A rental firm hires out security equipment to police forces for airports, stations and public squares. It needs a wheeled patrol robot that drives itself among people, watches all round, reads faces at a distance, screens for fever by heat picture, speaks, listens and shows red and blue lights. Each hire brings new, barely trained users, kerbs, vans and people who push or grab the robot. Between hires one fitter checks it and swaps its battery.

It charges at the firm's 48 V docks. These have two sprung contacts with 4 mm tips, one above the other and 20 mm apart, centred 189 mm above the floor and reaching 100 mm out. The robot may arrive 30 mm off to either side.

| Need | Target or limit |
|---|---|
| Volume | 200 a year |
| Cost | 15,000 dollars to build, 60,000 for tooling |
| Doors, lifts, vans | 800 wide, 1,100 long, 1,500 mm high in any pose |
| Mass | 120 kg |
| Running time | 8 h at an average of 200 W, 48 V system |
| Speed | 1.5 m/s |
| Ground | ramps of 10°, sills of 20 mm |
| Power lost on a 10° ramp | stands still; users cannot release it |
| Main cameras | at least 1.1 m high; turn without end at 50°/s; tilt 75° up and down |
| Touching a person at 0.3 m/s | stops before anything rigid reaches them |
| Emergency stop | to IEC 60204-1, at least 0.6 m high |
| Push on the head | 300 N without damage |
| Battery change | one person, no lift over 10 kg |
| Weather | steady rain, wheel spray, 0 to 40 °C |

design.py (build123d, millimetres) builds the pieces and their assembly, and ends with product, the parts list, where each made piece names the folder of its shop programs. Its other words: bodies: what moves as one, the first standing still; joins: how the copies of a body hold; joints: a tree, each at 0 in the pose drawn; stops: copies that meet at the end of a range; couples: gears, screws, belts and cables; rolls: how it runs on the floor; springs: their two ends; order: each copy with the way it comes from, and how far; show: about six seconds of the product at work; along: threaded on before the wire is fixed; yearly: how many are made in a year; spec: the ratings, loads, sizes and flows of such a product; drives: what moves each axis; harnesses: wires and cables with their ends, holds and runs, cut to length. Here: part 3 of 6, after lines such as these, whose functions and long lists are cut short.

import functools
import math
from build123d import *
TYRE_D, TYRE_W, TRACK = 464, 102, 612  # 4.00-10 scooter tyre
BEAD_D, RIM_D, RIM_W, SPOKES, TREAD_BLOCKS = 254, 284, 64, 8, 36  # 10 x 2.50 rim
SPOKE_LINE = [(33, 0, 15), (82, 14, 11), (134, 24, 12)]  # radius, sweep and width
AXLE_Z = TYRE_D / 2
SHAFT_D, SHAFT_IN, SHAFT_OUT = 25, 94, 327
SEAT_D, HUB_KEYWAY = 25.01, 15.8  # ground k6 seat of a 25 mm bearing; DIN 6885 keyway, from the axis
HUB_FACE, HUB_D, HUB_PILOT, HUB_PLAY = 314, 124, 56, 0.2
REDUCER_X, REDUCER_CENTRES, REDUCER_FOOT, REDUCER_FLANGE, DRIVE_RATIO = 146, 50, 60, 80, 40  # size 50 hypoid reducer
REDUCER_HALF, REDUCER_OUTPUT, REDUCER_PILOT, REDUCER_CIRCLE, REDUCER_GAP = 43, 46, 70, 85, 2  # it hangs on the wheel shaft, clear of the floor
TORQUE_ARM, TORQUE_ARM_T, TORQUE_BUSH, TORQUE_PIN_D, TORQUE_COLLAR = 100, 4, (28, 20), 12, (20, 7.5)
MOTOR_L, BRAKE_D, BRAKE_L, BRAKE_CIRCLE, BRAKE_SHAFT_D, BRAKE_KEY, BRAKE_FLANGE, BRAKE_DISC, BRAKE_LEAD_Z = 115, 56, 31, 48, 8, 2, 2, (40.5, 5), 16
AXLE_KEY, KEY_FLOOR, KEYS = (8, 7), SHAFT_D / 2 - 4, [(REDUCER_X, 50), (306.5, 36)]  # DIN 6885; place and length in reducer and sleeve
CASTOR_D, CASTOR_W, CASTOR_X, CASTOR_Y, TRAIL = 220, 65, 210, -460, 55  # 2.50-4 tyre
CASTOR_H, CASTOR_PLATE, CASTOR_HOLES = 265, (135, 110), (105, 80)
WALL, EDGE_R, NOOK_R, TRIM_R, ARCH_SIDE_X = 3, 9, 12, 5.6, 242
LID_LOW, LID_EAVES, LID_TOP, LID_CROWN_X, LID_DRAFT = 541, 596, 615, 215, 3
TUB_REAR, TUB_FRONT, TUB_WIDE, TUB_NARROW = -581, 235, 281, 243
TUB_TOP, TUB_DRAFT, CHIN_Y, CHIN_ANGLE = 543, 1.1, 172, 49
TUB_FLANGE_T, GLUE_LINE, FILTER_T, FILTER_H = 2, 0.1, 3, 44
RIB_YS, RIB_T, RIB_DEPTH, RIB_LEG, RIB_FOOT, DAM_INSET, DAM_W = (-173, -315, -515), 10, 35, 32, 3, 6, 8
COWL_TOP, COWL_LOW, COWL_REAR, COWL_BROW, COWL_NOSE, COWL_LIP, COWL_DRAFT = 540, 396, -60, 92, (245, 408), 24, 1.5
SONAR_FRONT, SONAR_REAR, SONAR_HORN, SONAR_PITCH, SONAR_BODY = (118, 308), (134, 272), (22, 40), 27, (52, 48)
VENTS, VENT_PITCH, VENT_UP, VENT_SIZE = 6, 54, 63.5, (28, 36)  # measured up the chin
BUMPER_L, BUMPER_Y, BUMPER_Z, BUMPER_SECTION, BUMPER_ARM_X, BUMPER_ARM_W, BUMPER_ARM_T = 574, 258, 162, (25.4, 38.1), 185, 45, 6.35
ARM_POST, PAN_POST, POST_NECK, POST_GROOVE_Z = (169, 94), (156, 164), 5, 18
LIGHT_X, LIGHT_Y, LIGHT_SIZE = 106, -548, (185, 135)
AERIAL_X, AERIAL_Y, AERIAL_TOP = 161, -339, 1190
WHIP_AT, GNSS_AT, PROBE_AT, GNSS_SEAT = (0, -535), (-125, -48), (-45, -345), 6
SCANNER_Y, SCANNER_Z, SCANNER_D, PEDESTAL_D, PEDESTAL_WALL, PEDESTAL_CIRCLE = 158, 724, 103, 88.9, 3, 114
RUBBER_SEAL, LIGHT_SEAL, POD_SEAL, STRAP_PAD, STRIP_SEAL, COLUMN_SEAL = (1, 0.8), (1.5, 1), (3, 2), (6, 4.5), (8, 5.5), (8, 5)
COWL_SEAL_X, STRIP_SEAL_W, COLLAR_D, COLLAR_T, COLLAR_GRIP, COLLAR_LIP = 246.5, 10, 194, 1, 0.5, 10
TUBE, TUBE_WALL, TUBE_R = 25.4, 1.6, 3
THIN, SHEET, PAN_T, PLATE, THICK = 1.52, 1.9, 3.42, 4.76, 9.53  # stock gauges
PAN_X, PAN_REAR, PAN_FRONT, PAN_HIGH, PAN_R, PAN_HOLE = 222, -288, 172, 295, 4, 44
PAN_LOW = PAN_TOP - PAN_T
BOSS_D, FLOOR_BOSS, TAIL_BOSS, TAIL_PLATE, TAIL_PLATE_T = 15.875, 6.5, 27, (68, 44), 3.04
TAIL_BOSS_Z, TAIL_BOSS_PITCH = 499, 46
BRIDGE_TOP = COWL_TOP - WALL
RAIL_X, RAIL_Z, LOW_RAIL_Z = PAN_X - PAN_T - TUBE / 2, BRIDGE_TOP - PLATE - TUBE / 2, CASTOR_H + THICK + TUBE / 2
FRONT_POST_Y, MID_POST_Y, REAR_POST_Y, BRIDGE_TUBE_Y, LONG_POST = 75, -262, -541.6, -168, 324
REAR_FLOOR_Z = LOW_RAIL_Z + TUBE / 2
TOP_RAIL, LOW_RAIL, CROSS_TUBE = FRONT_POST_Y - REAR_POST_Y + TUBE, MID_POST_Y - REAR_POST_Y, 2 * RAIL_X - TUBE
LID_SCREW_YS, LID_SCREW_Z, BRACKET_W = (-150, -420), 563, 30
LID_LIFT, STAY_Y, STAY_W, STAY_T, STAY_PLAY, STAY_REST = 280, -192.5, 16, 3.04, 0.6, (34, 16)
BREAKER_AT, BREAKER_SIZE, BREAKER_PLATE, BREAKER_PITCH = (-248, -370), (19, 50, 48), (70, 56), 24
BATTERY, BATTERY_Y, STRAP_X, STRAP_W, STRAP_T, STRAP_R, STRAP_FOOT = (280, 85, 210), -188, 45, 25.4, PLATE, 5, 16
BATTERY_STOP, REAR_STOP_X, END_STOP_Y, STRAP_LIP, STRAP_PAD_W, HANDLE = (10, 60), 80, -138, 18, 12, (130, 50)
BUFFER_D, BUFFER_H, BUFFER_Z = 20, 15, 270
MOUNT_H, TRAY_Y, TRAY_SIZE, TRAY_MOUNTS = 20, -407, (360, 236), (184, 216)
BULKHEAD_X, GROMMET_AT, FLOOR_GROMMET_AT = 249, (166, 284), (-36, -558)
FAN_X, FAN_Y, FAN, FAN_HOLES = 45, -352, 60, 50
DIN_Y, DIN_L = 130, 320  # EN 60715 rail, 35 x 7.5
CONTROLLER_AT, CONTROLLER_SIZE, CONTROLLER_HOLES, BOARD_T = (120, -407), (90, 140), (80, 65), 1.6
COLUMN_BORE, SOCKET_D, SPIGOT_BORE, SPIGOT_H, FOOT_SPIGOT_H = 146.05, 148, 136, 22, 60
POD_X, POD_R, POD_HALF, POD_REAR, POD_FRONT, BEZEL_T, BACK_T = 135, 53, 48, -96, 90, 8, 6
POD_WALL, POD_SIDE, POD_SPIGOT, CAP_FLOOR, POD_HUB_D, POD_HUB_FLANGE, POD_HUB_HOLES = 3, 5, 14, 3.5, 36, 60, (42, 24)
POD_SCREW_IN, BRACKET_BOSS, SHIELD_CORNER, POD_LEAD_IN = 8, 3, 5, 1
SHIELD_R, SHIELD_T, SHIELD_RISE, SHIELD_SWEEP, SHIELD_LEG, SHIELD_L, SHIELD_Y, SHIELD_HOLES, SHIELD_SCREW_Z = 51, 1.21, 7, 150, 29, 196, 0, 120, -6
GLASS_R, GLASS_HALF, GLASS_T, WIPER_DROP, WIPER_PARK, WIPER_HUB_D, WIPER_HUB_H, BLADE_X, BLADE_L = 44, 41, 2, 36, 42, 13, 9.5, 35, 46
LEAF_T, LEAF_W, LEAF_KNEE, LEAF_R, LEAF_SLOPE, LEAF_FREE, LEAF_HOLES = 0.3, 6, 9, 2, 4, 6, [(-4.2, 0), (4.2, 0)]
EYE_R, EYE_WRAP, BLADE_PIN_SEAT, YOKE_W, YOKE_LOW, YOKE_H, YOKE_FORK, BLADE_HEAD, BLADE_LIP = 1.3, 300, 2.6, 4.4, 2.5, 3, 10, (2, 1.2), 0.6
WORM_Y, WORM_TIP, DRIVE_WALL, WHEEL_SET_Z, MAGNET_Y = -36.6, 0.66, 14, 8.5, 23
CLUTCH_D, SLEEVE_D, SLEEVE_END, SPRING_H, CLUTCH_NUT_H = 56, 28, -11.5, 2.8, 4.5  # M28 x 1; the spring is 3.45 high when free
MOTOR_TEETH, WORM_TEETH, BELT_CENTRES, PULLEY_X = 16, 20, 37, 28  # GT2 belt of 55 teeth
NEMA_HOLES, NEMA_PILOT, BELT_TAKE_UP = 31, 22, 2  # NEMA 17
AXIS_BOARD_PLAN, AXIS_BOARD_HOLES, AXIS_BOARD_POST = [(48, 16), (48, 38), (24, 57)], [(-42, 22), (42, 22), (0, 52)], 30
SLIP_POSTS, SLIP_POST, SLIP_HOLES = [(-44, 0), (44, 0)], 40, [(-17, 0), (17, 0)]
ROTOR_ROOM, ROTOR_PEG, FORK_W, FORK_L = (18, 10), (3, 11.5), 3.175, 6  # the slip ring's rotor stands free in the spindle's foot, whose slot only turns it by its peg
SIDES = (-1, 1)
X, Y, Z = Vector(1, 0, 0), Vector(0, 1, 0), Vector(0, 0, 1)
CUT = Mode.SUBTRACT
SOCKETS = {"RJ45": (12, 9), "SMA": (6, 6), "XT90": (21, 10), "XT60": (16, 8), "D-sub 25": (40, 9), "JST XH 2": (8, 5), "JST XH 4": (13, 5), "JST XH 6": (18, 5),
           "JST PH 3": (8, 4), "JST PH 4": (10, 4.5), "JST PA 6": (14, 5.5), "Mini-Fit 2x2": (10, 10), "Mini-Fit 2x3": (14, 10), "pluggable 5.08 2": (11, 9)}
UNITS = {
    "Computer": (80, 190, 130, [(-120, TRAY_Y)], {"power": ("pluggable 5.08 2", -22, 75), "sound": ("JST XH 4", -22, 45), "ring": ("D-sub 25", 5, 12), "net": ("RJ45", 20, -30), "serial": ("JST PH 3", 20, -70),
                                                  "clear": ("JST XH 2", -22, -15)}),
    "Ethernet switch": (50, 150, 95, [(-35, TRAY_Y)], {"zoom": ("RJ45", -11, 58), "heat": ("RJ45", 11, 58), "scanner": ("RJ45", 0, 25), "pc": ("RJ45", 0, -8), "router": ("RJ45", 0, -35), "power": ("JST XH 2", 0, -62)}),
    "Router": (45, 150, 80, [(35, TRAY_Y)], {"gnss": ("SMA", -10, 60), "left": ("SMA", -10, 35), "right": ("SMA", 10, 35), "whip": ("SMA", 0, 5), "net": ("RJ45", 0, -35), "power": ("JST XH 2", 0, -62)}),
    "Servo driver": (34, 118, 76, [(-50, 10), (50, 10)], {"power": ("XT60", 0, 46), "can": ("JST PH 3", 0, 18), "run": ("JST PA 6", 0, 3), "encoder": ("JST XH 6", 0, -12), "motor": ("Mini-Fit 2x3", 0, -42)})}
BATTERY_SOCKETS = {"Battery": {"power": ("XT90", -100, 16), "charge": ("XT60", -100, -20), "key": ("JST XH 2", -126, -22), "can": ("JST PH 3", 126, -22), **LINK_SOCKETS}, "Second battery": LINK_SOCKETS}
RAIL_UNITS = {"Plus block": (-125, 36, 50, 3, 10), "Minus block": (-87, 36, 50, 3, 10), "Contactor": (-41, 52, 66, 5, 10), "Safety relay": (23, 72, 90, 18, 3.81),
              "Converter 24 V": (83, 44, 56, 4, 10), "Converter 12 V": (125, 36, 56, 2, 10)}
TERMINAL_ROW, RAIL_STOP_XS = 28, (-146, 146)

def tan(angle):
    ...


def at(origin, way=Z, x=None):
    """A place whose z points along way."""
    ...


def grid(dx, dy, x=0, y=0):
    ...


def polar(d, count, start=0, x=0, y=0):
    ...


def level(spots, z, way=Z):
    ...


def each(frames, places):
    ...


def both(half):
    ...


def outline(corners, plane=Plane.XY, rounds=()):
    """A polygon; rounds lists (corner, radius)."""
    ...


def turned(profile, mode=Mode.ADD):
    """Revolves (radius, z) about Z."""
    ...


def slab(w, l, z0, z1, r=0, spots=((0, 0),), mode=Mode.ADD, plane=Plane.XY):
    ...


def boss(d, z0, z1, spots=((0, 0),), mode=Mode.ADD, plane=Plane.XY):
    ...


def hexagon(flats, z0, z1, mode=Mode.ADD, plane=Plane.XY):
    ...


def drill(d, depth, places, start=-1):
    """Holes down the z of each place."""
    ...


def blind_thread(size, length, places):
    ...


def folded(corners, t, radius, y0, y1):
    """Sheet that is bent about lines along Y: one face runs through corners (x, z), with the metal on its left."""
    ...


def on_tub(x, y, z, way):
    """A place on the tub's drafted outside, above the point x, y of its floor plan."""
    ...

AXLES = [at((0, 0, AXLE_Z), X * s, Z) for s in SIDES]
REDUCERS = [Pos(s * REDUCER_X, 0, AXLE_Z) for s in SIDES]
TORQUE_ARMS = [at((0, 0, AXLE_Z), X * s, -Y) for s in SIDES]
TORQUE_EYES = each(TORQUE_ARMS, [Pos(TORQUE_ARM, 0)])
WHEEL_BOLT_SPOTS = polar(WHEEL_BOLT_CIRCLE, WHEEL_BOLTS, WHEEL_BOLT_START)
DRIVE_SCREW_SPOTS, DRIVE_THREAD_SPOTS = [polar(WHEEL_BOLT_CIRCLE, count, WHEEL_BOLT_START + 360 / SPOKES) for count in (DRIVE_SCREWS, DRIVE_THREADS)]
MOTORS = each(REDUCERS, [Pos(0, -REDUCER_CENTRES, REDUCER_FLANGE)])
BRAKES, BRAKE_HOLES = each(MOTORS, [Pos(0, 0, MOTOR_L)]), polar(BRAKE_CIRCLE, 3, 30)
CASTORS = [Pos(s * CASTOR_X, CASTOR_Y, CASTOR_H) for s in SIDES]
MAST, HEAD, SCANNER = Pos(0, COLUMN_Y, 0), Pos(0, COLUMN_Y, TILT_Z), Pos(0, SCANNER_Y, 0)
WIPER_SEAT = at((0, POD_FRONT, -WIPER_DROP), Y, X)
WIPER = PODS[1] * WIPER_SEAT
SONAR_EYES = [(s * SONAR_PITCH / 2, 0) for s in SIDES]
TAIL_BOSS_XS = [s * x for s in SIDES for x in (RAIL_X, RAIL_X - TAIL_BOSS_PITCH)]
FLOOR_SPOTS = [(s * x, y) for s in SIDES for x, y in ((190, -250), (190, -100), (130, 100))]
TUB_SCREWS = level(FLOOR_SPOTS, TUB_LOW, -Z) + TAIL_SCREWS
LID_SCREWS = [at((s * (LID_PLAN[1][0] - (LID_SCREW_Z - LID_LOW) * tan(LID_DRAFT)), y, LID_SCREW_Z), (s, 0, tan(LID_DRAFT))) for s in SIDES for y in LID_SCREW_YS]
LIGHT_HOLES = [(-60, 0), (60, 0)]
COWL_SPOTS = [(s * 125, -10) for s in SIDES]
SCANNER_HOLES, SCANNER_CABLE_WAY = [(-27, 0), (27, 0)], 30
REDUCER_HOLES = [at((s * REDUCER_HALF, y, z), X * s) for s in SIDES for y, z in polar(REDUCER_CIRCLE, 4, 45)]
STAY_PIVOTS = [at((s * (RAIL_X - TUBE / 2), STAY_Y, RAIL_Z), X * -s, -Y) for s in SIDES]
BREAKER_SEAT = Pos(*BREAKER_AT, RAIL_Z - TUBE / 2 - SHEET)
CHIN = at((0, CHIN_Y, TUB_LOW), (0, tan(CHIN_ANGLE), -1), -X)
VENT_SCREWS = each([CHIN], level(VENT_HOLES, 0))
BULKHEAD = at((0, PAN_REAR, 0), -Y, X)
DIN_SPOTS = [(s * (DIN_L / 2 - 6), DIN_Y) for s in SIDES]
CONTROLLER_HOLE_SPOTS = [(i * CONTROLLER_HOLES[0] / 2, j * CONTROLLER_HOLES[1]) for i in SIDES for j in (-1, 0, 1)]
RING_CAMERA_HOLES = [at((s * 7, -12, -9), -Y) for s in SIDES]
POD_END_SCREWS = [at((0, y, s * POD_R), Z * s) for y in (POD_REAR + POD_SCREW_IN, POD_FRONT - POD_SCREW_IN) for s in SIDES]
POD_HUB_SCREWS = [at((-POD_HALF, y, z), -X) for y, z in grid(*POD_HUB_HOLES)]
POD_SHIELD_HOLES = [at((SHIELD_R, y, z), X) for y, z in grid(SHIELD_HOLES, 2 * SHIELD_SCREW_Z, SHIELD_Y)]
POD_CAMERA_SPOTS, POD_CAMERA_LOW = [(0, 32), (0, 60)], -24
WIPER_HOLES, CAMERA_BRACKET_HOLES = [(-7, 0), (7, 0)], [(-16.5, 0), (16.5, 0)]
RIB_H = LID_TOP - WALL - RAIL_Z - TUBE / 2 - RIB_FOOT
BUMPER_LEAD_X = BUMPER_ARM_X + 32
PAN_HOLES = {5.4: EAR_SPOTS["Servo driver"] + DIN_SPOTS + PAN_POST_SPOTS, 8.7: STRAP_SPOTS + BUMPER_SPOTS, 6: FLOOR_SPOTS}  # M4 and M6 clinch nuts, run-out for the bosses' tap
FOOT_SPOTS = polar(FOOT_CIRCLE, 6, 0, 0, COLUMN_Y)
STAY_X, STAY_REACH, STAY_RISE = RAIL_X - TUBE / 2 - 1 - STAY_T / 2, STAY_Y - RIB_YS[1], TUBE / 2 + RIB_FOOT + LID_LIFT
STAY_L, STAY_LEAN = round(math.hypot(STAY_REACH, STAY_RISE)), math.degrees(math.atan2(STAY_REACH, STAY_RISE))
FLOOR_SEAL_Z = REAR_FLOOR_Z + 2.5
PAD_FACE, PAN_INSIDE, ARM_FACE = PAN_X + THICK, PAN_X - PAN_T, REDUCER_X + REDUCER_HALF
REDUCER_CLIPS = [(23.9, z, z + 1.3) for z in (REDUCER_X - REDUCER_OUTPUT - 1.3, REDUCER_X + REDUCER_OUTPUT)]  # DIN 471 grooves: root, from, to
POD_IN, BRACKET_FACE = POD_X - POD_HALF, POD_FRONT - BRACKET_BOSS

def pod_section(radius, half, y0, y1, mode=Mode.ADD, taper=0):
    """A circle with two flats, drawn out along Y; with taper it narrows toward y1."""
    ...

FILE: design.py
def make_pod_body():
    with BuildPart() as pod:
        rear, front = POD_REAR + POD_SEAL[1], POD_FRONT - POD_SEAL[1]
        pod_section(POD_R, POD_HALF, rear, front)
        slab(6, 24, -front, -rear, spots=[(SHIELD_R - 3, 0)], plane=Plane.XZ)  # the sun shield's seat
        pod_section(POD_R - POD_WALL, POD_HALF - POD_SIDE, POD_REAR, POD_FRONT, CUT)
        drill(POD_HUB_D, 6, [at((-POD_HALF, 0, 0), -X)])
        with Locations(at((POD_LEAD_IN - POD_HALF, 0, 0), -X)):  # lead-in of 30 degrees for the hub's O-ring
            Cone(POD_HUB_D / 2, POD_HUB_D / 2 + POD_LEAD_IN * tan(30), POD_LEAD_IN, align=(Align.CENTER, Align.CENTER, Align.MIN), mode=CUT)
        drill(3, 9, POD_HUB_SCREWS + POD_SHIELD_HOLES)
        drill(3.4, 5, POD_END_SCREWS)
    return pod.part


def make_pod_gasket():
    with BuildPart() as gasket:
        pod_section(POD_R - 0.2, POD_HALF - 0.2, -POD_SEAL[0] / 2, POD_SEAL[0] / 2)
        pod_section(POD_R - POD_WALL, POD_HALF - POD_SIDE, -POD_SEAL[0], POD_SEAL[0], CUT)
    return gasket.part


def pod_pad(w, h, x, z, y0, y1, mode=Mode.ADD):
    with BuildSketch(Plane((x, y0, z), X, Y * (y1 - y0))) as sketch:
        RectangleRounded(w, h, 1)
    extrude(sketch.sketch, abs(y1 - y0), taper=1, mode=mode)


def cap_outside(seat, face):
    with BuildPart() as cap:
        pod_section(POD_R, POD_HALF, seat, face, taper=1.5)
        fillet(cap.edges().group_by(Axis.Y)[-(face > seat)], abs(face - seat) - 2.5)
    return cap.part


def cap_inside(seat, way, drilled):
    """The spigot that enters the pod, with a lug for each of its two M3 inserts."""
    tip, floor = seat - way * POD_SPIGOT, seat + way * CAP_FLOOR
    pod_section(POD_R - POD_WALL - 0.15, POD_HALF - POD_SIDE - 0.15, seat, tip, taper=0.7)
    pod_section(POD_R - POD_WALL - 2.3, POD_HALF - POD_SIDE - 2.3, tip, floor, CUT, 0.7)
    for s in SIDES:
        pod_pad(8, 2.8, 0, s * (POD_R - POD_WALL - 2.2), floor, tip + way * 2)
        pod_pad(2.6, 46, s * (POD_HALF - POD_SIDE + 1.4), 0, seat, seat + way * (CAP_FLOOR + 0.5), CUT)  # cores out the rim
    if drilled:
        drill(4, 10, POD_END_SCREWS)


def bezel_outside():
    with BuildPart() as bezel:
        face = POD_FRONT + BEZEL_T
        add(cap_outside(POD_FRONT, face))
        pod_section(GLASS_R + 0.4, GLASS_HALF + 0.4, face, face - GLASS_T, CUT, 3)
        drill(4.4, 2.5, each([WIPER_SEAT], level(WIPER_HOLES, BEZEL_T - GLASS_T)))
        drill(4.6, 1.4, [WIPER_SEAT * Pos(0, 0, BEZEL_T - GLASS_T)])  # for the O-ring on the wiper's shaft
    return bezel.part


def make_pod_bezel(drilled=True):
    with BuildPart() as bezel:
        add(bezel_outside())
        cap_inside(POD_FRONT, 1, drilled)
        pod_pad(28, 5.5, 0, -WIPER_DROP, POD_FRONT + CAP_FLOOR, POD_FRONT)  # seat of the wiper's servo
        for x, y in CAMERA_BRACKET_HOLES:
            pod_pad(7.5, 6.5, x, -WIPER_DROP, POD_FRONT + CAP_FLOOR, BRACKET_FACE)
        boss(46, 0, BEZEL_T, [(0, -WIPER_DROP)], CUT, Plane(WIPER_SEAT))
        boss(4, 0, BEZEL_T, mode=CUT, plane=Plane(WIPER_SEAT))
        boss(2.4, 0, BEZEL_T, WIPER_HOLES, CUT, Plane(WIPER_SEAT))
        boss(2.3, -BRACKET_BOSS, BEZEL_T, CAMERA_BRACKET_HOLES, CUT, Plane(WIPER_SEAT))
    return bezel.part


def make_pod_back(drilled=True):
    with BuildPart() as back:
        add(cap_outside(POD_REAR, POD_REAR - BACK_T))
        cap_inside(POD_REAR, -1, drilled)
    return back.part


CAMERA_BRACKET_SECTION = [(21, POD_CAMERA_LOW - SHEET), (BRACKET_FACE - SHEET, POD_CAMERA_LOW - SHEET), (BRACKET_FACE - SHEET, -WIPER_DROP - 4)]
SERVO_NOTCH = (22, 11)


def make_camera_bracket():  # x points forward
    with BuildPart() as bracket:
        folded(CAMERA_BRACKET_SECTION, SHEET, 2, -22, 22)
        slab(*SERVO_NOTCH, BRACKET_FACE - SHEET, BRACKET_FACE, spots=[(0, -WIPER_DROP)], mode=CUT, plane=Plane.YZ)
        drill(3.4, 3, level([(y, x) for x, y in POD_CAMERA_SPOTS], POD_CAMERA_LOW))
        boss(3.2, BRACKET_FACE - SHEET, BRACKET_FACE, [(x, -WIPER_DROP) for x, y in CAMERA_BRACKET_HOLES], CUT, Plane.YZ)
    return bracket.part


def make_sun_shield():
    with BuildPart() as shield:
        with BuildSketch():
            with Locations((SHIELD_R + SHIELD_T / 2, 0)):
                Rectangle(SHIELD_T, SHIELD_L)
        revolve(axis=Axis((0, 0, 0), -Y), revolution_arc=SHIELD_SWEEP)
        slab(SHIELD_T, SHIELD_L, -SHIELD_LEG, 0, spots=[(SHIELD_R + SHIELD_T / 2, 0)])
        ends = shield.edges().filter_by(lambda e: abs(e.length - SHIELD_T) < 0.01)
        fillet(ends.group_by(Axis.Z)[0] + ends.group_by(Axis.X)[0], SHIELD_CORNER)
        boss(3.4, SHIELD_R - 1, SHIELD_R + 2, [(s * SHIELD_HOLES / 2, SHIELD_SCREW_Z - SHIELD_RISE) for s in SIDES], CUT, Plane.YZ)
    return shield.part


# Wiper: x runs along the arm, and the glass lies at z = BEZEL_T
WIPER_SET, LEAF_Z = at((0, -WIPER_HUB_D / 2, BEZEL_T + 4.5), -Y), BEZEL_T + 1 + WIPER_HUB_H
LEAF_SECTION = [(-WIPER_HUB_D / 2, LEAF_Z), (LEAF_KNEE, LEAF_Z), (BLADE_X, LEAF_Z - (BLADE_X - LEAF_KNEE) * tan(LEAF_SLOPE))]
EYE = Pos(BLADE_X, 0, LEAF_SECTION[2][1]) * Rot(0, LEAF_SLOPE, 0) * Pos(0, 0, -EYE_R)
BLADE_PIN = at(EYE.position + Y * YOKE_FORK / 2, Y)
BLADE_SECTION = both([(BLADE_LIP / 2, -0.3), (BLADE_LIP / 2, 1.2), (BLADE_HEAD[0] / 2, YOKE_LOW), (BLADE_HEAD[0] / 2, YOKE_LOW + BLADE_HEAD[1])])  # across, and above the glass


def make_wiper_hub():
    with BuildPart() as hub:
        turned([(1.8, BEZEL_T + 1), (WIPER_HUB_D / 2, BEZEL_T + 1), (WIPER_HUB_D / 2, LEAF_Z), (1.5, LEAF_Z), (1.5, BEZEL_T + 1.3)])
        drill(3, WIPER_HUB_D / 2, [WIPER_SET])
        blind_thread(2, 5.5, level(LEAF_HOLES, LEAF_Z))
    return hub.part


def make_wiper_arm():
    with BuildPart() as arm:
        folded(LEAF_SECTION, LEAF_T, LEAF_R, -LEAF_W / 2, LEAF_W / 2)
        with BuildSketch(Plane(EYE * at((0, 0, EYE_R + LEAF_T / 2), X, Y))):
            Rectangle(LEAF_W, LEAF_T)
        revolve(axis=Axis(EYE.position, Y), revolution_arc=EYE_WRAP)
        boss(2.2, LEAF_Z, LEAF_Z + LEAF_T, LEAF_HOLES, CUT)
    return arm.part


def make_wiper_yoke():  # it rocks on the arm's eye, so that the whole blade lies on the glass
    low, pin = BEZEL_T + YOKE_LOW, (EYE.position.X, EYE.position.Z)
    with BuildPart() as yoke:
        slab(BLADE_L, YOKE_W, low, low + YOKE_H, spots=[(BLADE_X, 0)])
        slab(6, YOKE_FORK, low, pin[1], spots=[(pin[0], 0)])
        boss(6, -YOKE_FORK / 2, YOKE_FORK / 2, [pin], plane=Plane.XZ)
        slab(8, LEAF_W + 0.4, low + YOKE_H, LEAF_Z + 1, spots=[(BLADE_X, 0)], mode=CUT)
        slab(BLADE_L, BLADE_HEAD[0], low, low + BLADE_HEAD[1], spots=[(BLADE_X, 0)], mode=CUT)
        drill(BLADE_PIN_SEAT, YOKE_FORK + 1, [BLADE_PIN])
    return yoke.part


def make_wiper_blade():
    with BuildPart() as blade:
        extrude(outline(BLADE_SECTION, Plane.YZ), BLADE_L / 2, both=True)
    return blade.part


def make_controller_board():
    with BuildPart() as board:
        slab(*CONTROLLER_SIZE, 0, BOARD_T)
        boss(3.2, 0, BOARD_T, CONTROLLER_HOLE_SPOTS, CUT)
    return board.part


def make_axis_board():
    with BuildPart() as board:
        extrude(outline(both(AXIS_BOARD_PLAN)), BOARD_T)
        boss(3.2, 0, BOARD_T, AXIS_BOARD_HOLES, CUT)
    return board.part


# Standard parts
def shank(d, length):
    return [(0, -length), (0.38 * d, -length), (d / 2, 0.12 * d - length)]


def make_cap_screw(d, length):  # ISO 4762
    head, key = {2: (3.8, 1.5), 3: (5.5, 2.5), 4: (7, 3), 5: (8.5, 4), 6: (10, 5), 8: (13, 6), 10: (16, 8)}[d]
    with BuildPart() as screw:
        turned([*shank(d, length), (d / 2, 0), (head / 2, 0), (head / 2, 0.9 * d), (head / 2 - 0.1 * d, d), (0, d)])
        hexagon(key, 0.45 * d, d, CUT)
    return screw.part


def make_button_screw(d, length):  # ISO 7380
    head, key = {3: (5.7, 2), 4: (7.6, 2.5), 5: (9.5, 3), 6: (10.5, 4)}[d]
    with BuildPart() as screw:
        turned([*shank(d, length), (d / 2, 0), (head / 2, 0), (head / 2, 0.08 * d), (0.45 * head, 0.22 * d), (0.24 * head, 0.55 * d), (0, 0.55 * d)])
        hexagon(key, 0.22 * d, d, CUT)
    return screw.part


def make_sunk_screw(d, length):  # ISO 10642
    with BuildPart() as screw:
        turned([*shank(d, length), (d / 2, -0.62 * d), (1.12 * d, 0), (0, 0)])
        hexagon({3: 2, 4: 2.5}[d], -0.44 * d, 0, CUT)
    return screw.part


def make_set_screw(d, length):  # ISO 4026
    with BuildPart() as screw:
        turned([*shank(d, length), (d / 2, 0), (0, 0)])
        hexagon(d / 2, -0.4 * d, 0, CUT)
    return screw.part


def make_tapping_screw(d, length):
    with BuildPart() as screw:
        turned([(0, -length), (0.1 * d, -length), (d / 2, 0.8 * d - length), (d / 2, 0), (0.95 * d, 0), (0.95 * d, 0.48 * d), (0.62 * d, 0.83 * d), (0, 0.83 * d)])
        slab(d, 0.2 * d, 0.4 * d, d, mode=CUT)
        slab(0.2 * d, d, 0.4 * d, d, mode=CUT)
    return screw.part


def make_ring(outer, bore, height):
    with BuildPart() as ring:
        boss(outer, 0, height)
        if bore:
            boss(bore, 0, height, mode=CUT)
    return ring.part


def make_clinch_nut(d, body, neck, height=2):
    with BuildPart() as nut:
        turned([(d / 2, -0.9), (neck / 2, -0.9), (neck / 2, 0), (body / 2, 0), (body / 2, height), (d / 2, height)])
    return nut.part


def make_insert(d, length):
    with BuildPart() as insert:
        boss(d + 1, -length, 0)
        boss(d, -length, 0, mode=CUT)
    return insert.part


def make_weld_nut():  # DIN 929, M8
    with BuildPart() as nut:
        hexagon(14, 0, 6.5)
        boss(10.4, -0.9, 0)
        boss(8, -0.9, 6.5, mode=CUT)
    return nut.part


def make_disc_spring():  # DIN 2093 C 56, as set; its rim bears at z = 0
    with BuildPart() as spring:
        turned([(14.25, -SPRING_H), (15, -SPRING_H), (28, -1.5), (28, 0), (27.25, 0), (14.25, 1.5 - SPRING_H)])
    return spring.part


def make_dowel(d, length):
    with BuildPart() as pin:
        turned([(0, 0), (0.4 * d, 0), (d / 2, 0.1 * d), (d / 2, length - 0.1 * d), (0.4 * d, length), (0, length)])
    return pin.part


def make_rubber_foot(d, height):
    with BuildPart() as foot:
        turned([(0, 0), (d / 2, 0), (0.42 * d, -height), (0, -height)])
    return foot.part


def make_panel_nut(d, flats):
    with BuildPart() as nut:
        hexagon(flats, 0, 4)
        boss(d, 0, 4, mode=CUT)
    return nut.part


def make_lock_nut(d, flats, height, collar):  # ISO 10511
    with BuildPart() as nut:
        hexagon(flats, 0, height)
        boss(0.9 * flats, height, height + collar)
        boss(d, 0, height + collar, mode=CUT)
    return nut.part

def make_spring_post():  # the spring's hook lies in the groove under its head
    with BuildPart() as post:
        hexagon(8, 0, POST_GROOVE_Z - 1.5)
        turned([*shank(4, 6), (2, 0), (POST_NECK / 2, 0), (POST_NECK / 2, POST_GROOVE_Z + 1.5), (4, POST_GROOVE_Z + 1.5), (4, POST_GROOVE_Z + 3), (0, POST_GROOVE_Z + 3)])
    return post.part


def make_standoff(length):
    with BuildPart() as post:
        hexagon(5.5, 0, length)
        boss(3, -6, 0)
        boss(3, length - 7, length, mode=CUT)
    return post.part


def make_circlip(outer, bore, height):
    with BuildPart() as clip:
        add(make_ring(outer, bore, height))
        slab(outer / 2, outer / 6, 0, height, spots=[(outer / 2, 0)], mode=CUT)
    return clip.part


def make_shaft_seal(shaft, outer):
    with BuildPart() as seal:
        r, big = shaft / 2, outer / 2
        turned([(big, 0), (big, 7), (r + 1, 7), (r, 2), (r + 0.6, 1), (r + 2, 1), (r + 2.4, 5.5), (big - 1.5, 5.5), (big - 1.5, 0)])
    return seal.part


def make_o_ring(bore, cord):
    with BuildPart() as ring:
        Torus((bore + cord) / 2, cord / 2)
    return ring.part


def make_key(width, height, length):
    with BuildPart() as key:
        with BuildSketch():
            SlotOverall(length, width)
        extrude(amount=height)
    return key.part


# Bought units
def tyre_section(d, width, bead, rim_w, wall=0):
    r, side = d / 2 - wall, width / 2 - wall
    high = d / 2 - bead / 2
    half = [(bead / 2 + 0.16 * high, rim_w / 2 - wall), (bead / 2 + 0.5 * high, side), (r - 0.2 * high, 0.83 * side)]
    with BuildSketch(Plane.XZ) as sketch:
        with BuildLine():
            for s in SIDES:
                ThreePointArc(*[(x, s * z) for x, z in half])
            ThreePointArc(half[2], (r, 0), (half[2][0], -half[2][1]))
            Polyline(half[0], (bead / 2 - wall, half[0][1]), (bead / 2 - wall, -half[0][1]), (half[0][0], -half[0][1]))
        make_face()
    return sketch.sketch


def make_tyre():
    with BuildPart() as tyre:
        revolve(tyre_section(TYRE_D, TYRE_W, BEAD_D, RIM_W), Axis.Z)
        revolve(tyre_section(TYRE_D, TYRE_W, BEAD_D, RIM_W, 9), Axis.Z, mode=CUT)
        for s in SIDES:
            turned([(AXLE_Z - 5, s * 8), (AXLE_Z + 1, s * 8), (AXLE_Z + 1, s * 12), (AXLE_Z - 5, s * 12)], CUT)
            with Locations(*[Rot(0, 0, 360 * (k + s / 4) / TREAD_BLOCKS) * Pos(AXLE_Z - 7, 0, s * 32) * Rot(0, -s * 36, 0) * Rot(s * 25, 0, 0) for k in range(TREAD_BLOCKS)]):
                Box(14, 5, 34, mode=CUT)
    return tyre.part


RIM_WEB = HUB_FACE - TRACK / 2


def make_rim():
    with BuildPart() as rim:
        r, w = BEAD_D / 2, RIM_W / 2
        turned([(r, -w), (RIM_D / 2, -w), (RIM_D / 2, -w - 3), (r - 4, -w - 3), (r - 4, RIM_WEB), (HUB_PILOT / 2 + 1, RIM_WEB),
                (HUB_PILOT / 2, RIM_WEB + 1), (HUB_PILOT / 2, RIM_WEB + 6), (r - 4, RIM_WEB + 6), (r - 4, w + 3), (RIM_D / 2, w + 3), (RIM_D / 2, w), (r, w)])
        boss(9, RIM_WEB, RIM_WEB + 6, WHEEL_BOLT_SPOTS + DRIVE_SCREW_SPOTS, CUT)
        boss(7, 100, r - 2, [(0, 24)], plane=Plane.XZ)  # valve
    return rim.part


def make_rim_spokes():
    flanks = [[polar(2 * r, 1, sweep + s * math.degrees(width / 2 / r))[0] for r, sweep, width in SPOKE_LINE] for s in SIDES]
    with BuildSketch() as spoke:
        with BuildLine():
            for flank in flanks:
                ThreePointArc(*flank)
            for k in (0, -1):
                Line(flanks[0][k], flanks[1][k])
        make_face()
    with BuildPart() as spokes:
        low, face = RIM_W / 2 + 3, RIM_W / 2 + 9
        turned([(RIM_D / 2, low), (RIM_D / 2 - 1, face), (RIM_D / 2 - 14, face), (RIM_D / 2 - 16, low)])
        with BuildSketch(Plane.XY.offset(low)):
            with PolarLocations(0, SPOKES):
                add(spoke.sketch)
        extrude(amount=face - low - 1, dir=Z)
        turned([(HUB_PILOT / 2 + 1, RIM_WEB + 6), (38, RIM_WEB + 6), (37, face), (26, face + 1), (22, face + 5), (0, face + 6), (0, face), (HUB_PILOT / 2 + 1, face - 3)])
    return spokes.part


def make_castor_plate():
    with BuildPart() as plate:
        slab(*CASTOR_PLATE, -4, 0, 10)
        boss(11, -4, 0, grid(*CASTOR_HOLES), CUT)
        turned([(0, -4), (32, -4), (40, -11), (7, -11), (7, -22.1), (12, -22.1), (9, -26), (0, -26)])  # upper race and king pin
    return plate.part


def make_castor_fork():
    axle = (-TRAIL, CASTOR_D / 2 - CASTOR_H)
    with BuildPart() as fork:
        folded(both([(-40, -190), (-40, -22)]), 4, 5, -90, 50)
        side = [(-43, -10), (-43, -32), (axle[0] - 17, axle[1] - 16), (axle[0] + 8, axle[1] - 16), (43, -45), (43, -10)]
        extrude(outline(side, Plane.YZ, [(p, 12) for p in side[2:4]]), 50, both=True, mode=Mode.INTERSECT)
        turned([(0, -18), (43, -18), (40, -11), (0, -11)])  # lower race
        boss(14.1, -30, 0, mode=CUT)
        boss(12, -44, 44, [axle], plane=Plane.YZ)
        for s in SIDES:
            hexagon(18, 44, 51, plane=Plane((0, *axle), Z, X * s))
    return fork.part


def make_castor_hub():
    with BuildPart() as hub:
        half = [(6.05, 39.8), (15, 39.8), (17, 12), (46, 10), (49, 24), (59, 24), (59, 22), (51, 22)]
        turned(half + [(r, -z) for r, z in half[::-1]])
    return hub.part


def make_castor_tyre():
    with BuildPart() as tyre:
        revolve(tyre_section(CASTOR_D, CASTOR_W, 102, 44), Axis.Z)
        for z, r in ((-15, 104), (-6, 107), (6, 107), (15, 104)):
            turned([(r, z - 1), (112, z - 1), (112, z + 1), (r, z + 1)], CUT)
    return tyre.part


def make_reducer_case():
    with BuildPart() as case:
        pinion = [(0, -REDUCER_CENTRES)]
        slab(144, 2 * REDUCER_FOOT, -REDUCER_HALF, REDUCER_HALF, 8, [(-12, 0)], plane=Plane.YZ)
        boss(REDUCER_PILOT, -45.5, 45.5, plane=Plane.YZ)
        boss(50, REDUCER_FOOT, REDUCER_FLANGE - 12, pinion)
        slab(64, 64, REDUCER_FLANGE - 12, REDUCER_FLANGE, 5, pinion)
        boss(40.1, -REDUCER_OUTPUT, REDUCER_OUTPUT, mode=CUT, plane=Plane.YZ)
        boss(82, -12.1, 12.1, mode=CUT, plane=Plane.YZ)
        boss(22.1, -45.1, REDUCER_FLANGE, pinion, CUT)
        boss(30, -45.1, -39.9, pinion, CUT)
        boss(50.05, REDUCER_FLANGE - 4, REDUCER_FLANGE, pinion, CUT)
        drill(5, 11, level(polar(70, 4, 45, *pinion[0]), REDUCER_FLANGE))
        drill(8, 14, REDUCER_HOLES)
    return case.part


def make_reducer_wheel():
    with BuildPart() as wheel:
        boss(40, -REDUCER_OUTPUT, REDUCER_OUTPUT)
        boss(77, -12, 12)
        boss(SHAFT_D, -REDUCER_OUTPUT, REDUCER_OUTPUT, mode=CUT)
        slab(HUB_KEYWAY, AXLE_KEY[0], -REDUCER_OUTPUT, REDUCER_OUTPUT, spots=[(HUB_KEYWAY / 2, 0)], mode=CUT)
    return wheel.part


def make_reducer_pinion():
    with BuildPart() as pinion:
        boss(22, -REDUCER_FLANGE - 45, -5)
        boss(29, -REDUCER_FLANGE - 45, -REDUCER_FLANGE - 40)
        boss(14, -32, -5, mode=CUT)
        slab(9.3, 5, -32, -5, spots=[(4.65, 0)], mode=CUT)
    return pinion.part


def make_torque_arm():
    with BuildPart() as arm:
        eye = [(TORQUE_ARM, 0)]
        boss(REDUCER_CIRCLE + 17, 0, TORQUE_ARM_T)
        extrude(outline([(16, -47), (TORQUE_ARM + 5, -15.5), (TORQUE_ARM + 5, 15.5), (16, 47)]), TORQUE_ARM_T)
        boss(TORQUE_BUSH[0] + 5, 0, TORQUE_BUSH[1], eye)
        boss(TORQUE_BUSH[0], 0, TORQUE_BUSH[1], eye, CUT)
        boss(REDUCER_PILOT + 0.2, 0, TORQUE_ARM_T, mode=CUT)
        boss(9, 0, TORQUE_ARM_T, polar(REDUCER_CIRCLE, 4, 45), CUT)
    return arm.part


MOTOR_SOCKETS = {"motor": ("Mini-Fit 2x2", 0, 70), "encoder": ("JST XH 6", 0, 100)}  # on the side that faces forward: x, z


def make_servo_motor():  # 60 mm flange: pilot 50, four holes on a 70 circle
    with BuildPart() as motor:
        slab(60, 60, 0, MOTOR_L, 3)
        slab(20, 20, 8, MOTOR_L, 5, grid(58, 58), CUT)
        boss(50, -3, 0)
        boss(14.1, -3, 100, mode=CUT)
        boss(BRAKE_SHAFT_D + 0.1, 100, MOTOR_L, mode=CUT)
        drill(3, 10, level(BRAKE_HOLES, MOTOR_L))
        boss(31, 14.9, 75.1, mode=CUT)
        boss(5.5, 0, 8, polar(70, 4, 45), CUT)
        for kind, x, z in MOTOR_SOCKETS.values():
            slab(*SOCKETS[kind], -30, -25, spots=[(x, z)], mode=CUT, plane=Plane.XZ)
    return motor.part


def make_servo_rotor():
    with BuildPart() as rotor:
        boss(14, -30, 99)
        boss(30, 15, 75)
        slab(9, 5, -28, -8, spots=[(4.5, 0)])
        brake_shaft(99, MOTOR_L + BRAKE_FLANGE, MOTOR_L + 14)
    return rotor.part


def brake_shaft(low, key_low, high, mode=Mode.ADD):
    """The motor's second shaft end, with its DIN 6885 key."""
    reach = (BRAKE_SHAFT_D + BRAKE_KEY) / 2
    boss(BRAKE_SHAFT_D, low, high, mode=mode)
    slab(reach, BRAKE_KEY, key_low, high, spots=[(reach / 2, 0)], mode=mode)


def make_brake_body():  # flange, armature plate and coil as one solid
    with BuildPart() as brake:
        boss(BRAKE_D, BRAKE_FLANGE + BRAKE_DISC[1], BRAKE_L)
        chamfer(brake.edges().group_by(Axis.Z)[-1], 0.5)
        boss(5.5, 0, BRAKE_L, BRAKE_HOLES)
        boss(BRAKE_D, 0, BRAKE_FLANGE)
        boss(15, 0, BRAKE_L, mode=CUT)
        boss(3.2, 0, BRAKE_L, BRAKE_HOLES, CUT)
    return brake.part


def make_brake_disc():  # drawn released, with 0.1 of air on each lining
    with BuildPart() as disc:
        boss(BRAKE_DISC[0], BRAKE_FLANGE + 0.1, BRAKE_FLANGE + BRAKE_DISC[1] - 0.1)
        boss(14, BRAKE_FLANGE, BRAKE_FLANGE + 10)
        brake_shaft(0, 0, BRAKE_L, CUT)
    return disc.part


def make_stepper():
    with BuildPart() as motor:
        slab(42.3, 42.3, -34, 0)
        chamfer(motor.edges().filter_by(Axis.Z), 4.5)
        boss(NEMA_PILOT, 0, 2)
        boss(5.1, -31, 2, mode=CUT)
        boss(22.4, -26.1, -7.9, mode=CUT)
        boss(3, -4.5, 0, grid(NEMA_HOLES, NEMA_HOLES), CUT)
        slab(10, 4, -32, -27.5, spots=[(0, -20)], mode=CUT)  # JST PH socket
    return motor.part


def make_stepper_rotor():
    with BuildPart() as rotor:
        boss(5, -30, 24)
        boss(22, -26, -8)
        slab(2, 5, 4, 24, spots=[(3, 0)], mode=CUT)
    return rotor.part


def pulley_radius(teeth):
    return teeth / math.pi - 0.254


def make_pulley(teeth, flange):
    with BuildPart() as pulley:
        boss(2 * pulley_radius(teeth), 7, 14)
        boss(1.2, 7, 14, polar(2 * pulley_radius(teeth) - 0.3, teeth), CUT)
        boss(flange, 0, 7)
        boss(flange, 14, 15)
        boss(5, 0, 15, mode=CUT)
        boss(3, 0, flange, [(0, 3)], CUT, Plane.YZ)
    return pulley.part


def make_belt():  # its teeth are left off
    lean = math.asin((pulley_radius(WORM_TEETH) - pulley_radius(MOTOR_TEETH)) / BELT_CENTRES)
    with BuildPart() as belt:
        for back, mode in ((0.63, Mode.ADD), (0, CUT)):
            small, big = pulley_radius(MOTOR_TEETH) + back, pulley_radius(WORM_TEETH) + back
            low, high = [[(s * r * math.cos(lean), y - r * math.sin(lean)) for s in SIDES] for r, y in ((small, 0), (big, BELT_CENTRES))]
            with BuildSketch():
                with BuildLine():
                    ThreePointArc(low[0], (0, -small), low[1])
                    ThreePointArc(high[0], (0, BELT_CENTRES + big), high[1])
                    Line(low[0], high[0])
                    Line(low[1], high[1])
                make_face()
            extrude(amount=6, mode=mode)
    return belt.part


SLIP_RING_L = 32


def make_slip_ring_stator():
    with BuildPart() as stator:
        slab(42, 24, -2.5, 0, 8)
        boss(24, -SLIP_RING_L, 0)
        boss(10.1, -24, 0, mode=CUT)
        boss(14.2, -22.1, -3.9, mode=CUT)
        boss(3.4, -2.5, 0, SLIP_HOLES, CUT)
        slab(12, 4, -SLIP_RING_L, 3 - SLIP_RING_L, spots=[(0, -5), (0, 5)], mode=CUT)
    return stator.part


def make_slip_ring_rotor():
    with BuildPart() as rotor:
        turned([(0, -22), (7, -22), (7, -4), (5, -4), (5, 0.5), (7.97, 0.5), (7.97, 13.5), (7.5, 14), (0, 14)])
        boss(ROTOR_PEG[0], -ROTOR_PEG[1], 0, [(0, 9)], plane=Plane.YZ)
    return rotor.part


def cut_sockets(sockets, top):
    for kind, x, y in sockets.values():
        slab(*SOCKETS[kind], top - 5, top, spots=[(x, y)], mode=CUT)


def make_unit(name):
    w, l, h, spots, sockets = UNITS[name]
    with BuildPart() as unit:
        slab(w, l, 0, h, 3)
        slab(6, 4, 8, h, spots=[(s * w / 2, y) for s in SIDES for y in range(-l // 2 + 15, l // 2 - 10, 10)], mode=CUT)  # cooling ribs
        slab(24, l + 26, 0, 2, 3)
        boss(4.5, 0, 2, [(0, s * (l / 2 + 7)) for s in SIDES], CUT)
        cut_sockets(sockets, h)
    return unit.part


def make_battery(name):
    (w, l), top = HANDLE, BATTERY[2]
    with BuildPart() as battery:
        slab(*BATTERY[:2], 0, top)
        fillet(battery.edges().filter_by(Axis.X), 3)
        cut_sockets(BATTERY_SOCKETS[name], top)
        slab(w + 4, l + 12, top - 9, top, 8, mode=CUT)  # the handle folds flat into a pocket
        slab(w, l, top - 9, top - 1, 6, [(0, 4)])
        slab(w - 16, l - 7, top - 9, top, 1, [(0, 9)], CUT)
    return battery.part


def make_breaker():
    with BuildPart() as breaker:
        w, l, h = BREAKER_SIZE
        slab(w, l, -h, 0, 1)
        turned([(0, 0), (6, 0), (6, 10), (1.5, 10), (2.8, 24), (0, 25)])
        boss(5, -h, 6 - h, [(0, s * BREAKER_PITCH / 2) for s in SIDES], CUT)
    return breaker.part


def terminal_spots(name):
    count, pitch = RAIL_UNITS[name][3:]
    return [((k - (count - 1) / 2) * pitch, s * TERMINAL_ROW) for s in SIDES for k in range(count)]


def make_rail_unit(name):
    x, w, h, count, pitch = RAIL_UNITS[name]
    with BuildPart() as unit:
        slab(w, 80, 3, h, 1)
        slab(w, 36, h, h + 6)
        slab(w, 35, 6.5, 7.5, mode=CUT)
        slab(w, 33.6, 3, 6.5, mode=CUT)
        boss(0.6 * pitch, h - 6, h, terminal_spots(name), CUT)
    return unit.part


def make_rail_stop():
    with BuildPart() as stop:
        slab(6, 46, 3, 35, 1)
        slab(6, 35, 6.5, 7.5, mode=CUT)
        slab(6, 33.6, 3, 6.5, mode=CUT)
    return stop.part


def make_din_rail():
    with BuildPart() as rail:
        slab(DIN_L, 27, 0, 7.5)
        slab(DIN_L, 35, 6.5, 7.5)
        slab(DIN_L, 25, 1, 7.5, mode=CUT)
        boss(4.5, 0, 1, [(x, 0) for x, y in DIN_SPOTS], CUT)
    return rail.part


def make_rubber_mount():
    with BuildPart() as mount:
        boss(20, 0, MOUNT_H)
        drill(6, 8, [Pos(0, 0, MOUNT_H), at((0, 0, 0), -Z)])
    return mount.part


def make_battery_buffer():  # on the bulkhead, it keeps the modules from tipping back
    with BuildPart() as buffer:
        boss(BUFFER_D, 0, BUFFER_H)
        fillet(buffer.edges().group_by(Axis.Z)[-1], 2)
        drill(6, 8, [at((0, 0, 0), -Z)])
    return buffer.part


def make_fan():  # frame, guard and impeller as one solid
    with BuildPart() as fan:
        slab(FAN, FAN, -25, 0, 4)
        boss(FAN - 3, -25, 0, mode=CUT)
        boss(26, -25, -3)
        slab(FAN - 1, 3, -25, -23)
        slab(3, FAN - 1, -25, -23)
        for r in (17, 23):  # finger guard
            turned([(r, -25), (r + 1.5, -25), (r + 1.5, -23.5), (r, -23.5)])
        with Locations(*[Rot(0, 0, 360 * k / 7) * Pos(19.5, 0, -12) * Rot(40, 0, 0) for k in range(7)]):
            Box(15, 1, 16)
        boss(3.3, -25, 0, grid(FAN_HOLES, FAN_HOLES), CUT)
    return fan.part


def make_speaker():
    with BuildPart() as speaker:
        turned([(0, -9), (9, -11), (31, -1), (31, 0), (38, 0), (38, -3), (33, -3), (20, -18), (20, -30), (0, -30)])
    return speaker.part


def make_sonar():  # two oval horns, which keep the beam off the floor
    with BuildPart() as sonar:
        (w, h), mouth = SONAR_HORN, WALL + 0.5
        slab(*SONAR_BODY, -12, 0, 3)
        for wall, depth, taper, mode in ((0, mouth, 0, Mode.ADD), (1, 9, 25, CUT)):
            with BuildSketch(Plane((0, 0, mouth), X, -Z)):
                with Locations(*SONAR_EYES):
                    SlotOverall(h - 2 * wall, w - 2 * wall, rotation=90)
            extrude(amount=depth, taper=taper, mode=mode)
        slab(10, 9, -10, -5.5, spots=[(0, SONAR_BODY[1] / 2)], mode=CUT)  # JST PH socket
    return sonar.part


def make_key_switch():
    with BuildPart() as switch:
        turned([(0, -30), (8, -30), (8, -14), (9.5, -14), (9.5, 0), (13, 0), (12, 3), (0, 3)])
        slab(1.5, 9, -4, 3, mode=CUT)
    return switch.part


def make_stop_button():
    with BuildPart() as button:
        turned([(0, -36), (10, -36), (10, -13), (11, -13), (11, 0), (15, 0), (15, 9), (10, 11), (10, 18), (20, 19), (20, 26), (15, 30), (0, 31)])
    return button.part


def make_bumper_strip():
    with BuildPart() as strip:
        section = [(0, -16), (22, -14), (22, 14), (0, 16)]
        extrude(outline(section, Plane.YZ, [(p, 11) for p in section[1:3]]), BUMPER_L / 2 - 2, both=True)
        boss(8, 0, 28, [(BUMPER_LEAD_X, 0)], plane=Plane.XZ)
    return strip.part


def make_bumper_plug():
    with BuildPart() as plug:
        slab(*BUMPER_SECTION, 0, 4, TUBE_R)
        fillet(plug.edges().group_by(Axis.Z)[-1], 2.8)
        slab(*[v - 2 * TUBE_WALL for v in BUMPER_SECTION], -12, 0, 2)
    return plug.part


def make_light_base():
    with BuildPart() as base:
        slab(*LIGHT_SIZE, 0, 3, 20)
        extrude(base.faces().sort_by(Axis.Z)[-1], 13, taper=24)
        boss(5, 0, 10, LIGHT_HOLES, CUT)
        slab(*SOCKETS["JST XH 2"], 0, 5, mode=CUT)
    return base.part


def make_light_lens():
    with BuildPart() as lens:
        slab(LIGHT_SIZE[0] - 14, LIGHT_SIZE[1] - 14, 16, 27, 14)
        fillet(lens.edges().group_by(Axis.Z)[-1], 8)
        slab(LIGHT_SIZE[0] - 44, 3, 26, 27, 1, [(0, y) for y in range(-40, 41, 20)], CUT)
    return lens.part


def make_aerial_base():
    with BuildPart() as base:
        turned([(0, -16), (8, -16), (8, 0), (15, 0), (15, 8), (9, 10), (9, 20), (11, 20), (11, 42), (10, 43), (10, 62), (0, 62)])
    return base.part


def make_aerial_rod():
    with BuildPart() as rod:
        top = AERIAL_TOP - LID_TOP
        turned([(0, 62), (9.5, 62), (9.5, top - 20), (10.5, top - 20), (10.5, top - 2), (8.5, top), (0, top)])
    return rod.part


def deck_fitting(profile):
    with BuildPart() as fitting:
        turned([(0, -14), (6, -14), (6, profile[0][1]), *profile])
    return fitting.part


def make_whip_aerial():
    return deck_fitting([(12, 0), (12, 10), (5, 24), (4, 50), (1.3, 54), (1.3, 74), (3.5, 76), (3.5, 92), (1.3, 94), (1.3, 144), (2.2, 145), (2.2, 152), (0, 152)])


def make_gnss_aerial():
    return deck_fitting([(15, GNSS_SEAT), (14.5, 33), (11, 37), (0, 38)])


def make_climate_probe():
    return deck_fitting([(10, 0), (10, 12), (7, 18), (0, 20)])


def make_scanner_base():
    with BuildPart() as base:
        boss(SCANNER_D, 0, 14)
        boss(5, 0, 10, SCANNER_HOLES, CUT)
        slab(*SOCKETS["RJ45"], 0, 5, mode=CUT)
    return base.part


def make_scanner_top():
    with BuildPart() as top:
        boss(SCANNER_D, 70, 110)
        fillet(top.edges().group_by(Axis.Z)[-1], 14)
        boss(68, 110, 112)
    return top.part


def make_ring_camera():
    with BuildPart() as camera:
        slab(24, 24, -18, 0, 2)
        turned([(0, 0), (7, 0), (7, 6), (10, 7), (10, 11), (6, 11), (0, 12.5)])
        drill(3, 6, RING_CAMERA_HOLES)
        slab(7, 3, -18, -15, mode=CUT)
    return camera.part


def make_microphone():
    with BuildPart() as capsule:
        boss(14, 0, 12)
        slab(3.2, 3, 0, 2.5, mode=CUT)  # JST SH socket
    return capsule.part


def make_grommet():
    with BuildPart() as grommet:
        turned([(5, -2), (10, -2), (10, 0), (8, 0), (8, THIN), (10, THIN), (10, THIN + 2), (5, THIN + 2)])
    return grommet.part


def make_tie_mount():
    with BuildPart() as mount:
        slab(19, 19, 0, 1.5, 2)
        slab(8, 6, 1.5, 4.5)
        slab(4, 6, 1.5, 3.2, mode=CUT)
    return mount.part


def make_column_mount():  # its base follows the column's bore
    with BuildPart() as mount:
        add(make_tie_mount())
        boss(COLUMN_BORE, -10, 10, [(0, COLUMN_BORE / 2)], Mode.INTERSECT, Plane.XZ)
    return mount.part


def make_pod_camera(lens):
    with BuildPart() as camera:
        slab(50, 48, -76, -24, 4, plane=Plane.XZ)
        boss(lens, -POD_FRONT + 1, -76, plane=Plane.XZ)
        drill(3, 6, level(POD_CAMERA_SPOTS, POD_CAMERA_LOW, -Z))
        slab(10, 4, -27, -24, mode=CUT, plane=Plane.XZ)
    return camera.part


def make_pod_window(wiper):
    with BuildPart() as window:
        pod_section(GLASS_R, GLASS_HALF, POD_FRONT + BEZEL_T - GLASS_T, POD_FRONT + BEZEL_T)
        if wiper:
            boss(4, -120, -POD_FRONT, [(0, -WIPER_DROP)], CUT, Plane.XZ)
    return window.part


def make_wiper_servo():
    with BuildPart() as servo:
        slab(20, 10, -24, 0, 1)
        boss(3.1, -8, 0, mode=CUT)
        boss(7.2, -7.1, -3.9, mode=CUT)
        boss(2, -4, 0, WIPER_HOLES, CUT)
    return servo.part


def make_wiper_output():
    with BuildPart() as output:
        boss(7, -7, -4)
        boss(3, -4, BEZEL_T + 8)
        slab(3, 2, BEZEL_T + 1, BEZEL_T + 8, spots=[(0, -2)], mode=CUT)
    return output.part


def lift(places, by):
    return each(places, [Pos(0, 0, by)])


def behind(places, by):
    """The same places from the other side of a wall."""
    return each(places, [at((0, 0, -by), -Z, X)])


def squeezed(places, seal):
    """A seal is drawn as cut, about the middle of the gap that starts at each place."""
    return lift(places, (seal[1] - seal[0]) / 2)


AXIS_BOARD_Z, SLIP_PLATE_Z = DRIVE_WALL - AXIS_BOARD_POST, DRIVE_WALL - SLIP_POST - PAN_T
WIPER_ARM = WIPER * Rot(0, 0, WIPER_PARK - 90)
PLACES = {
    "Chassis pan": [Pos()],
    "Pan nut M4": level(PAN_HOLES[5.4], PAN_LOW, -Z),
    "Pan nut M6": level(PAN_HOLES[8.7], PAN_LOW, -Z),
    "Long post": [Pos(s * RAIL_X, y, RAIL_Z - TUBE / 2 - LONG_POST) for s in SIDES for y in (FRONT_POST_Y, MID_POST_Y)],
    "Short post": [Pos(s * RAIL_X, REAR_POST_Y, REAR_FLOOR_Z + THIN) for s in SIDES],
    "Top rail": [at((s * RAIL_X, REAR_POST_Y - TUBE / 2, RAIL_Z), Y, X) for s in SIDES],
    "Low rail": [at((s * RAIL_X, REAR_POST_Y - TUBE / 2, LOW_RAIL_Z), Y, X) for s in SIDES],
    "Cross tube": [at((-CROSS_TUBE / 2, y, z), X, Y) for y, z in ((FRONT_POST_Y, RAIL_Z), (BRIDGE_TUBE_Y, RAIL_Z), (REAR_POST_Y, RAIL_Z), (CASTOR_Y, LOW_RAIL_Z))],
    "Axle pad": lift(AXLES, PAN_X),
    "Torque pin": TORQUE_EYES,
    "Castor pad": CASTORS,
    "Rear floor": [Pos(0, 0, REAR_FLOOR_Z)],
    "Bulkhead": [BULKHEAD],
    "Grommet": [BULKHEAD * Pos(*GROMMET_AT), Pos(*FLOOR_GROMMET_AT, REAR_FLOOR_Z)],
    "Bridge": [Pos(0, 0, BRIDGE_TOP - PLATE)],
    "Bridge nut": level(FOOT_SPOTS, BRIDGE_TOP - PLATE, -Z),
    "Floor boss": level(FLOOR_SPOTS, PAN_LOW, -Z),
    "Tail plate": [at((s * (RAIL_X - TAIL_BOSS_PITCH / 2), REAR_POST_Y - TUBE / 2, TAIL_BOSS_Z), -Y, X) for s in SIDES],
    "Tail boss": [at((x, REAR_POST_Y - TUBE / 2 - TAIL_PLATE_T, TAIL_BOSS_Z), -Y) for x in TAIL_BOSS_XS],
    "Lid bracket": [Pos(0, y, 0) * Rot(0, 0, turn) for turn in (180, 0) for y in LID_SCREW_YS],
    "Lid nut": behind(LID_SCREWS, WALL + PLATE),
    "Lid stay": lift([at((s * STAY_X, STAY_Y, RAIL_Z), -X, -Y) for s in SIDES], -STAY_T / 2),
    "Stay washer": each(STAY_PIVOTS, [Pos(), Pos(0, 0, 1 + STAY_T)]),
    "Stay screw": behind(STAY_PIVOTS, TUBE),
    "Stay nut": lift(STAY_PIVOTS, 2 + STAY_T),
    "Stay rest": [Pos(s * (RAIL_X - 5), STAY_Y - STAY_L + 4, RAIL_Z - TUBE / 2 - SHEET) for s in SIDES],
    "Breaker plate": [BREAKER_SEAT],
    "Tub": [Pos()],
    "Lid": [Pos()],
    "Cowl": [Pos()],
    "Tub flange": [Pos(0, 0, TUB_TOP + GLUE_LINE)],
    "Vent guard": lift([CHIN], -WALL - GLUE_LINE - THIN),
    "Vent filter": [CHIN * Pos(0, VENT_UP, -FILTER_T)],
    "Vent cover": [CHIN],
    "Vent nut": behind(VENT_SCREWS, WALL + GLUE_LINE + THIN),
    "Vent screw": lift(VENT_SCREWS, THIN),
    "Axle gasket": behind([on_tub(s * TUB_NARROW, 0, AXLE_Z, X * s) for s in SIDES], WALL),
    "Floor seal": [Pos(0, 0, FLOOR_SEAL_Z) * Rot(0, turn, 0) for turn in (180, 0)],
    "Tail seal": [Pos(0, 0, FLOOR_SEAL_Z)],
    "Lid rib": [at((0, y + RIB_T / 2, LID_TOP - WALL), -Y, X) for y in RIB_YS],
    "Rib foot": level([(s * RAIL_X, y) for y in RIB_YS for s in SIDES], LID_TOP - WALL - RIB_H),
    "Lid collar": lift([MAST], LID_TOP - WALL - TUB_FLANGE_T - COLLAR_T),
    "Collar ring": lift([MAST], LID_TOP - WALL - TUB_FLANGE_T),
    "Cowl dam": [Pos(0, 0, COWL_TOP + GLUE_LINE)],
    "Cowl seal": [at((s * COWL_SEAL_X - STRIP_SEAL_W / 2, 0, 0), X, Y) for s in SIDES],
    "Shell washer": TUB_SCREWS + level(COWL_SPOTS, COWL_TOP),
    "Tub screw": lift(TUB_SCREWS, 1),
    "Lid washer": LID_SCREWS,
    "Lid screw": lift(LID_SCREWS, 1),
    "Cowl screw": level(COWL_SPOTS, COWL_TOP + 1),
    "Reducer case": REDUCERS,
    "Reducer wheel": lift(AXLES, REDUCER_X),
    "Reducer pinion": MOTORS,
    "Torque arm": lift(TORQUE_ARMS, ARM_FACE),

    "Torque bush": lift(TORQUE_EYES, ARM_FACE),
    "Reducer screw": each(TORQUE_ARMS, level(polar(REDUCER_CIRCLE, 4, 45), ARM_FACE + TORQUE_ARM_T)),
    "Reducer circlip": each(AXLES, [Pos(0, 0, REDUCER_CLIPS[0][2] - 1.2), Pos(0, 0, REDUCER_CLIPS[1][1])]),
    "Servo motor": MOTORS,
    "Servo rotor": MOTORS,
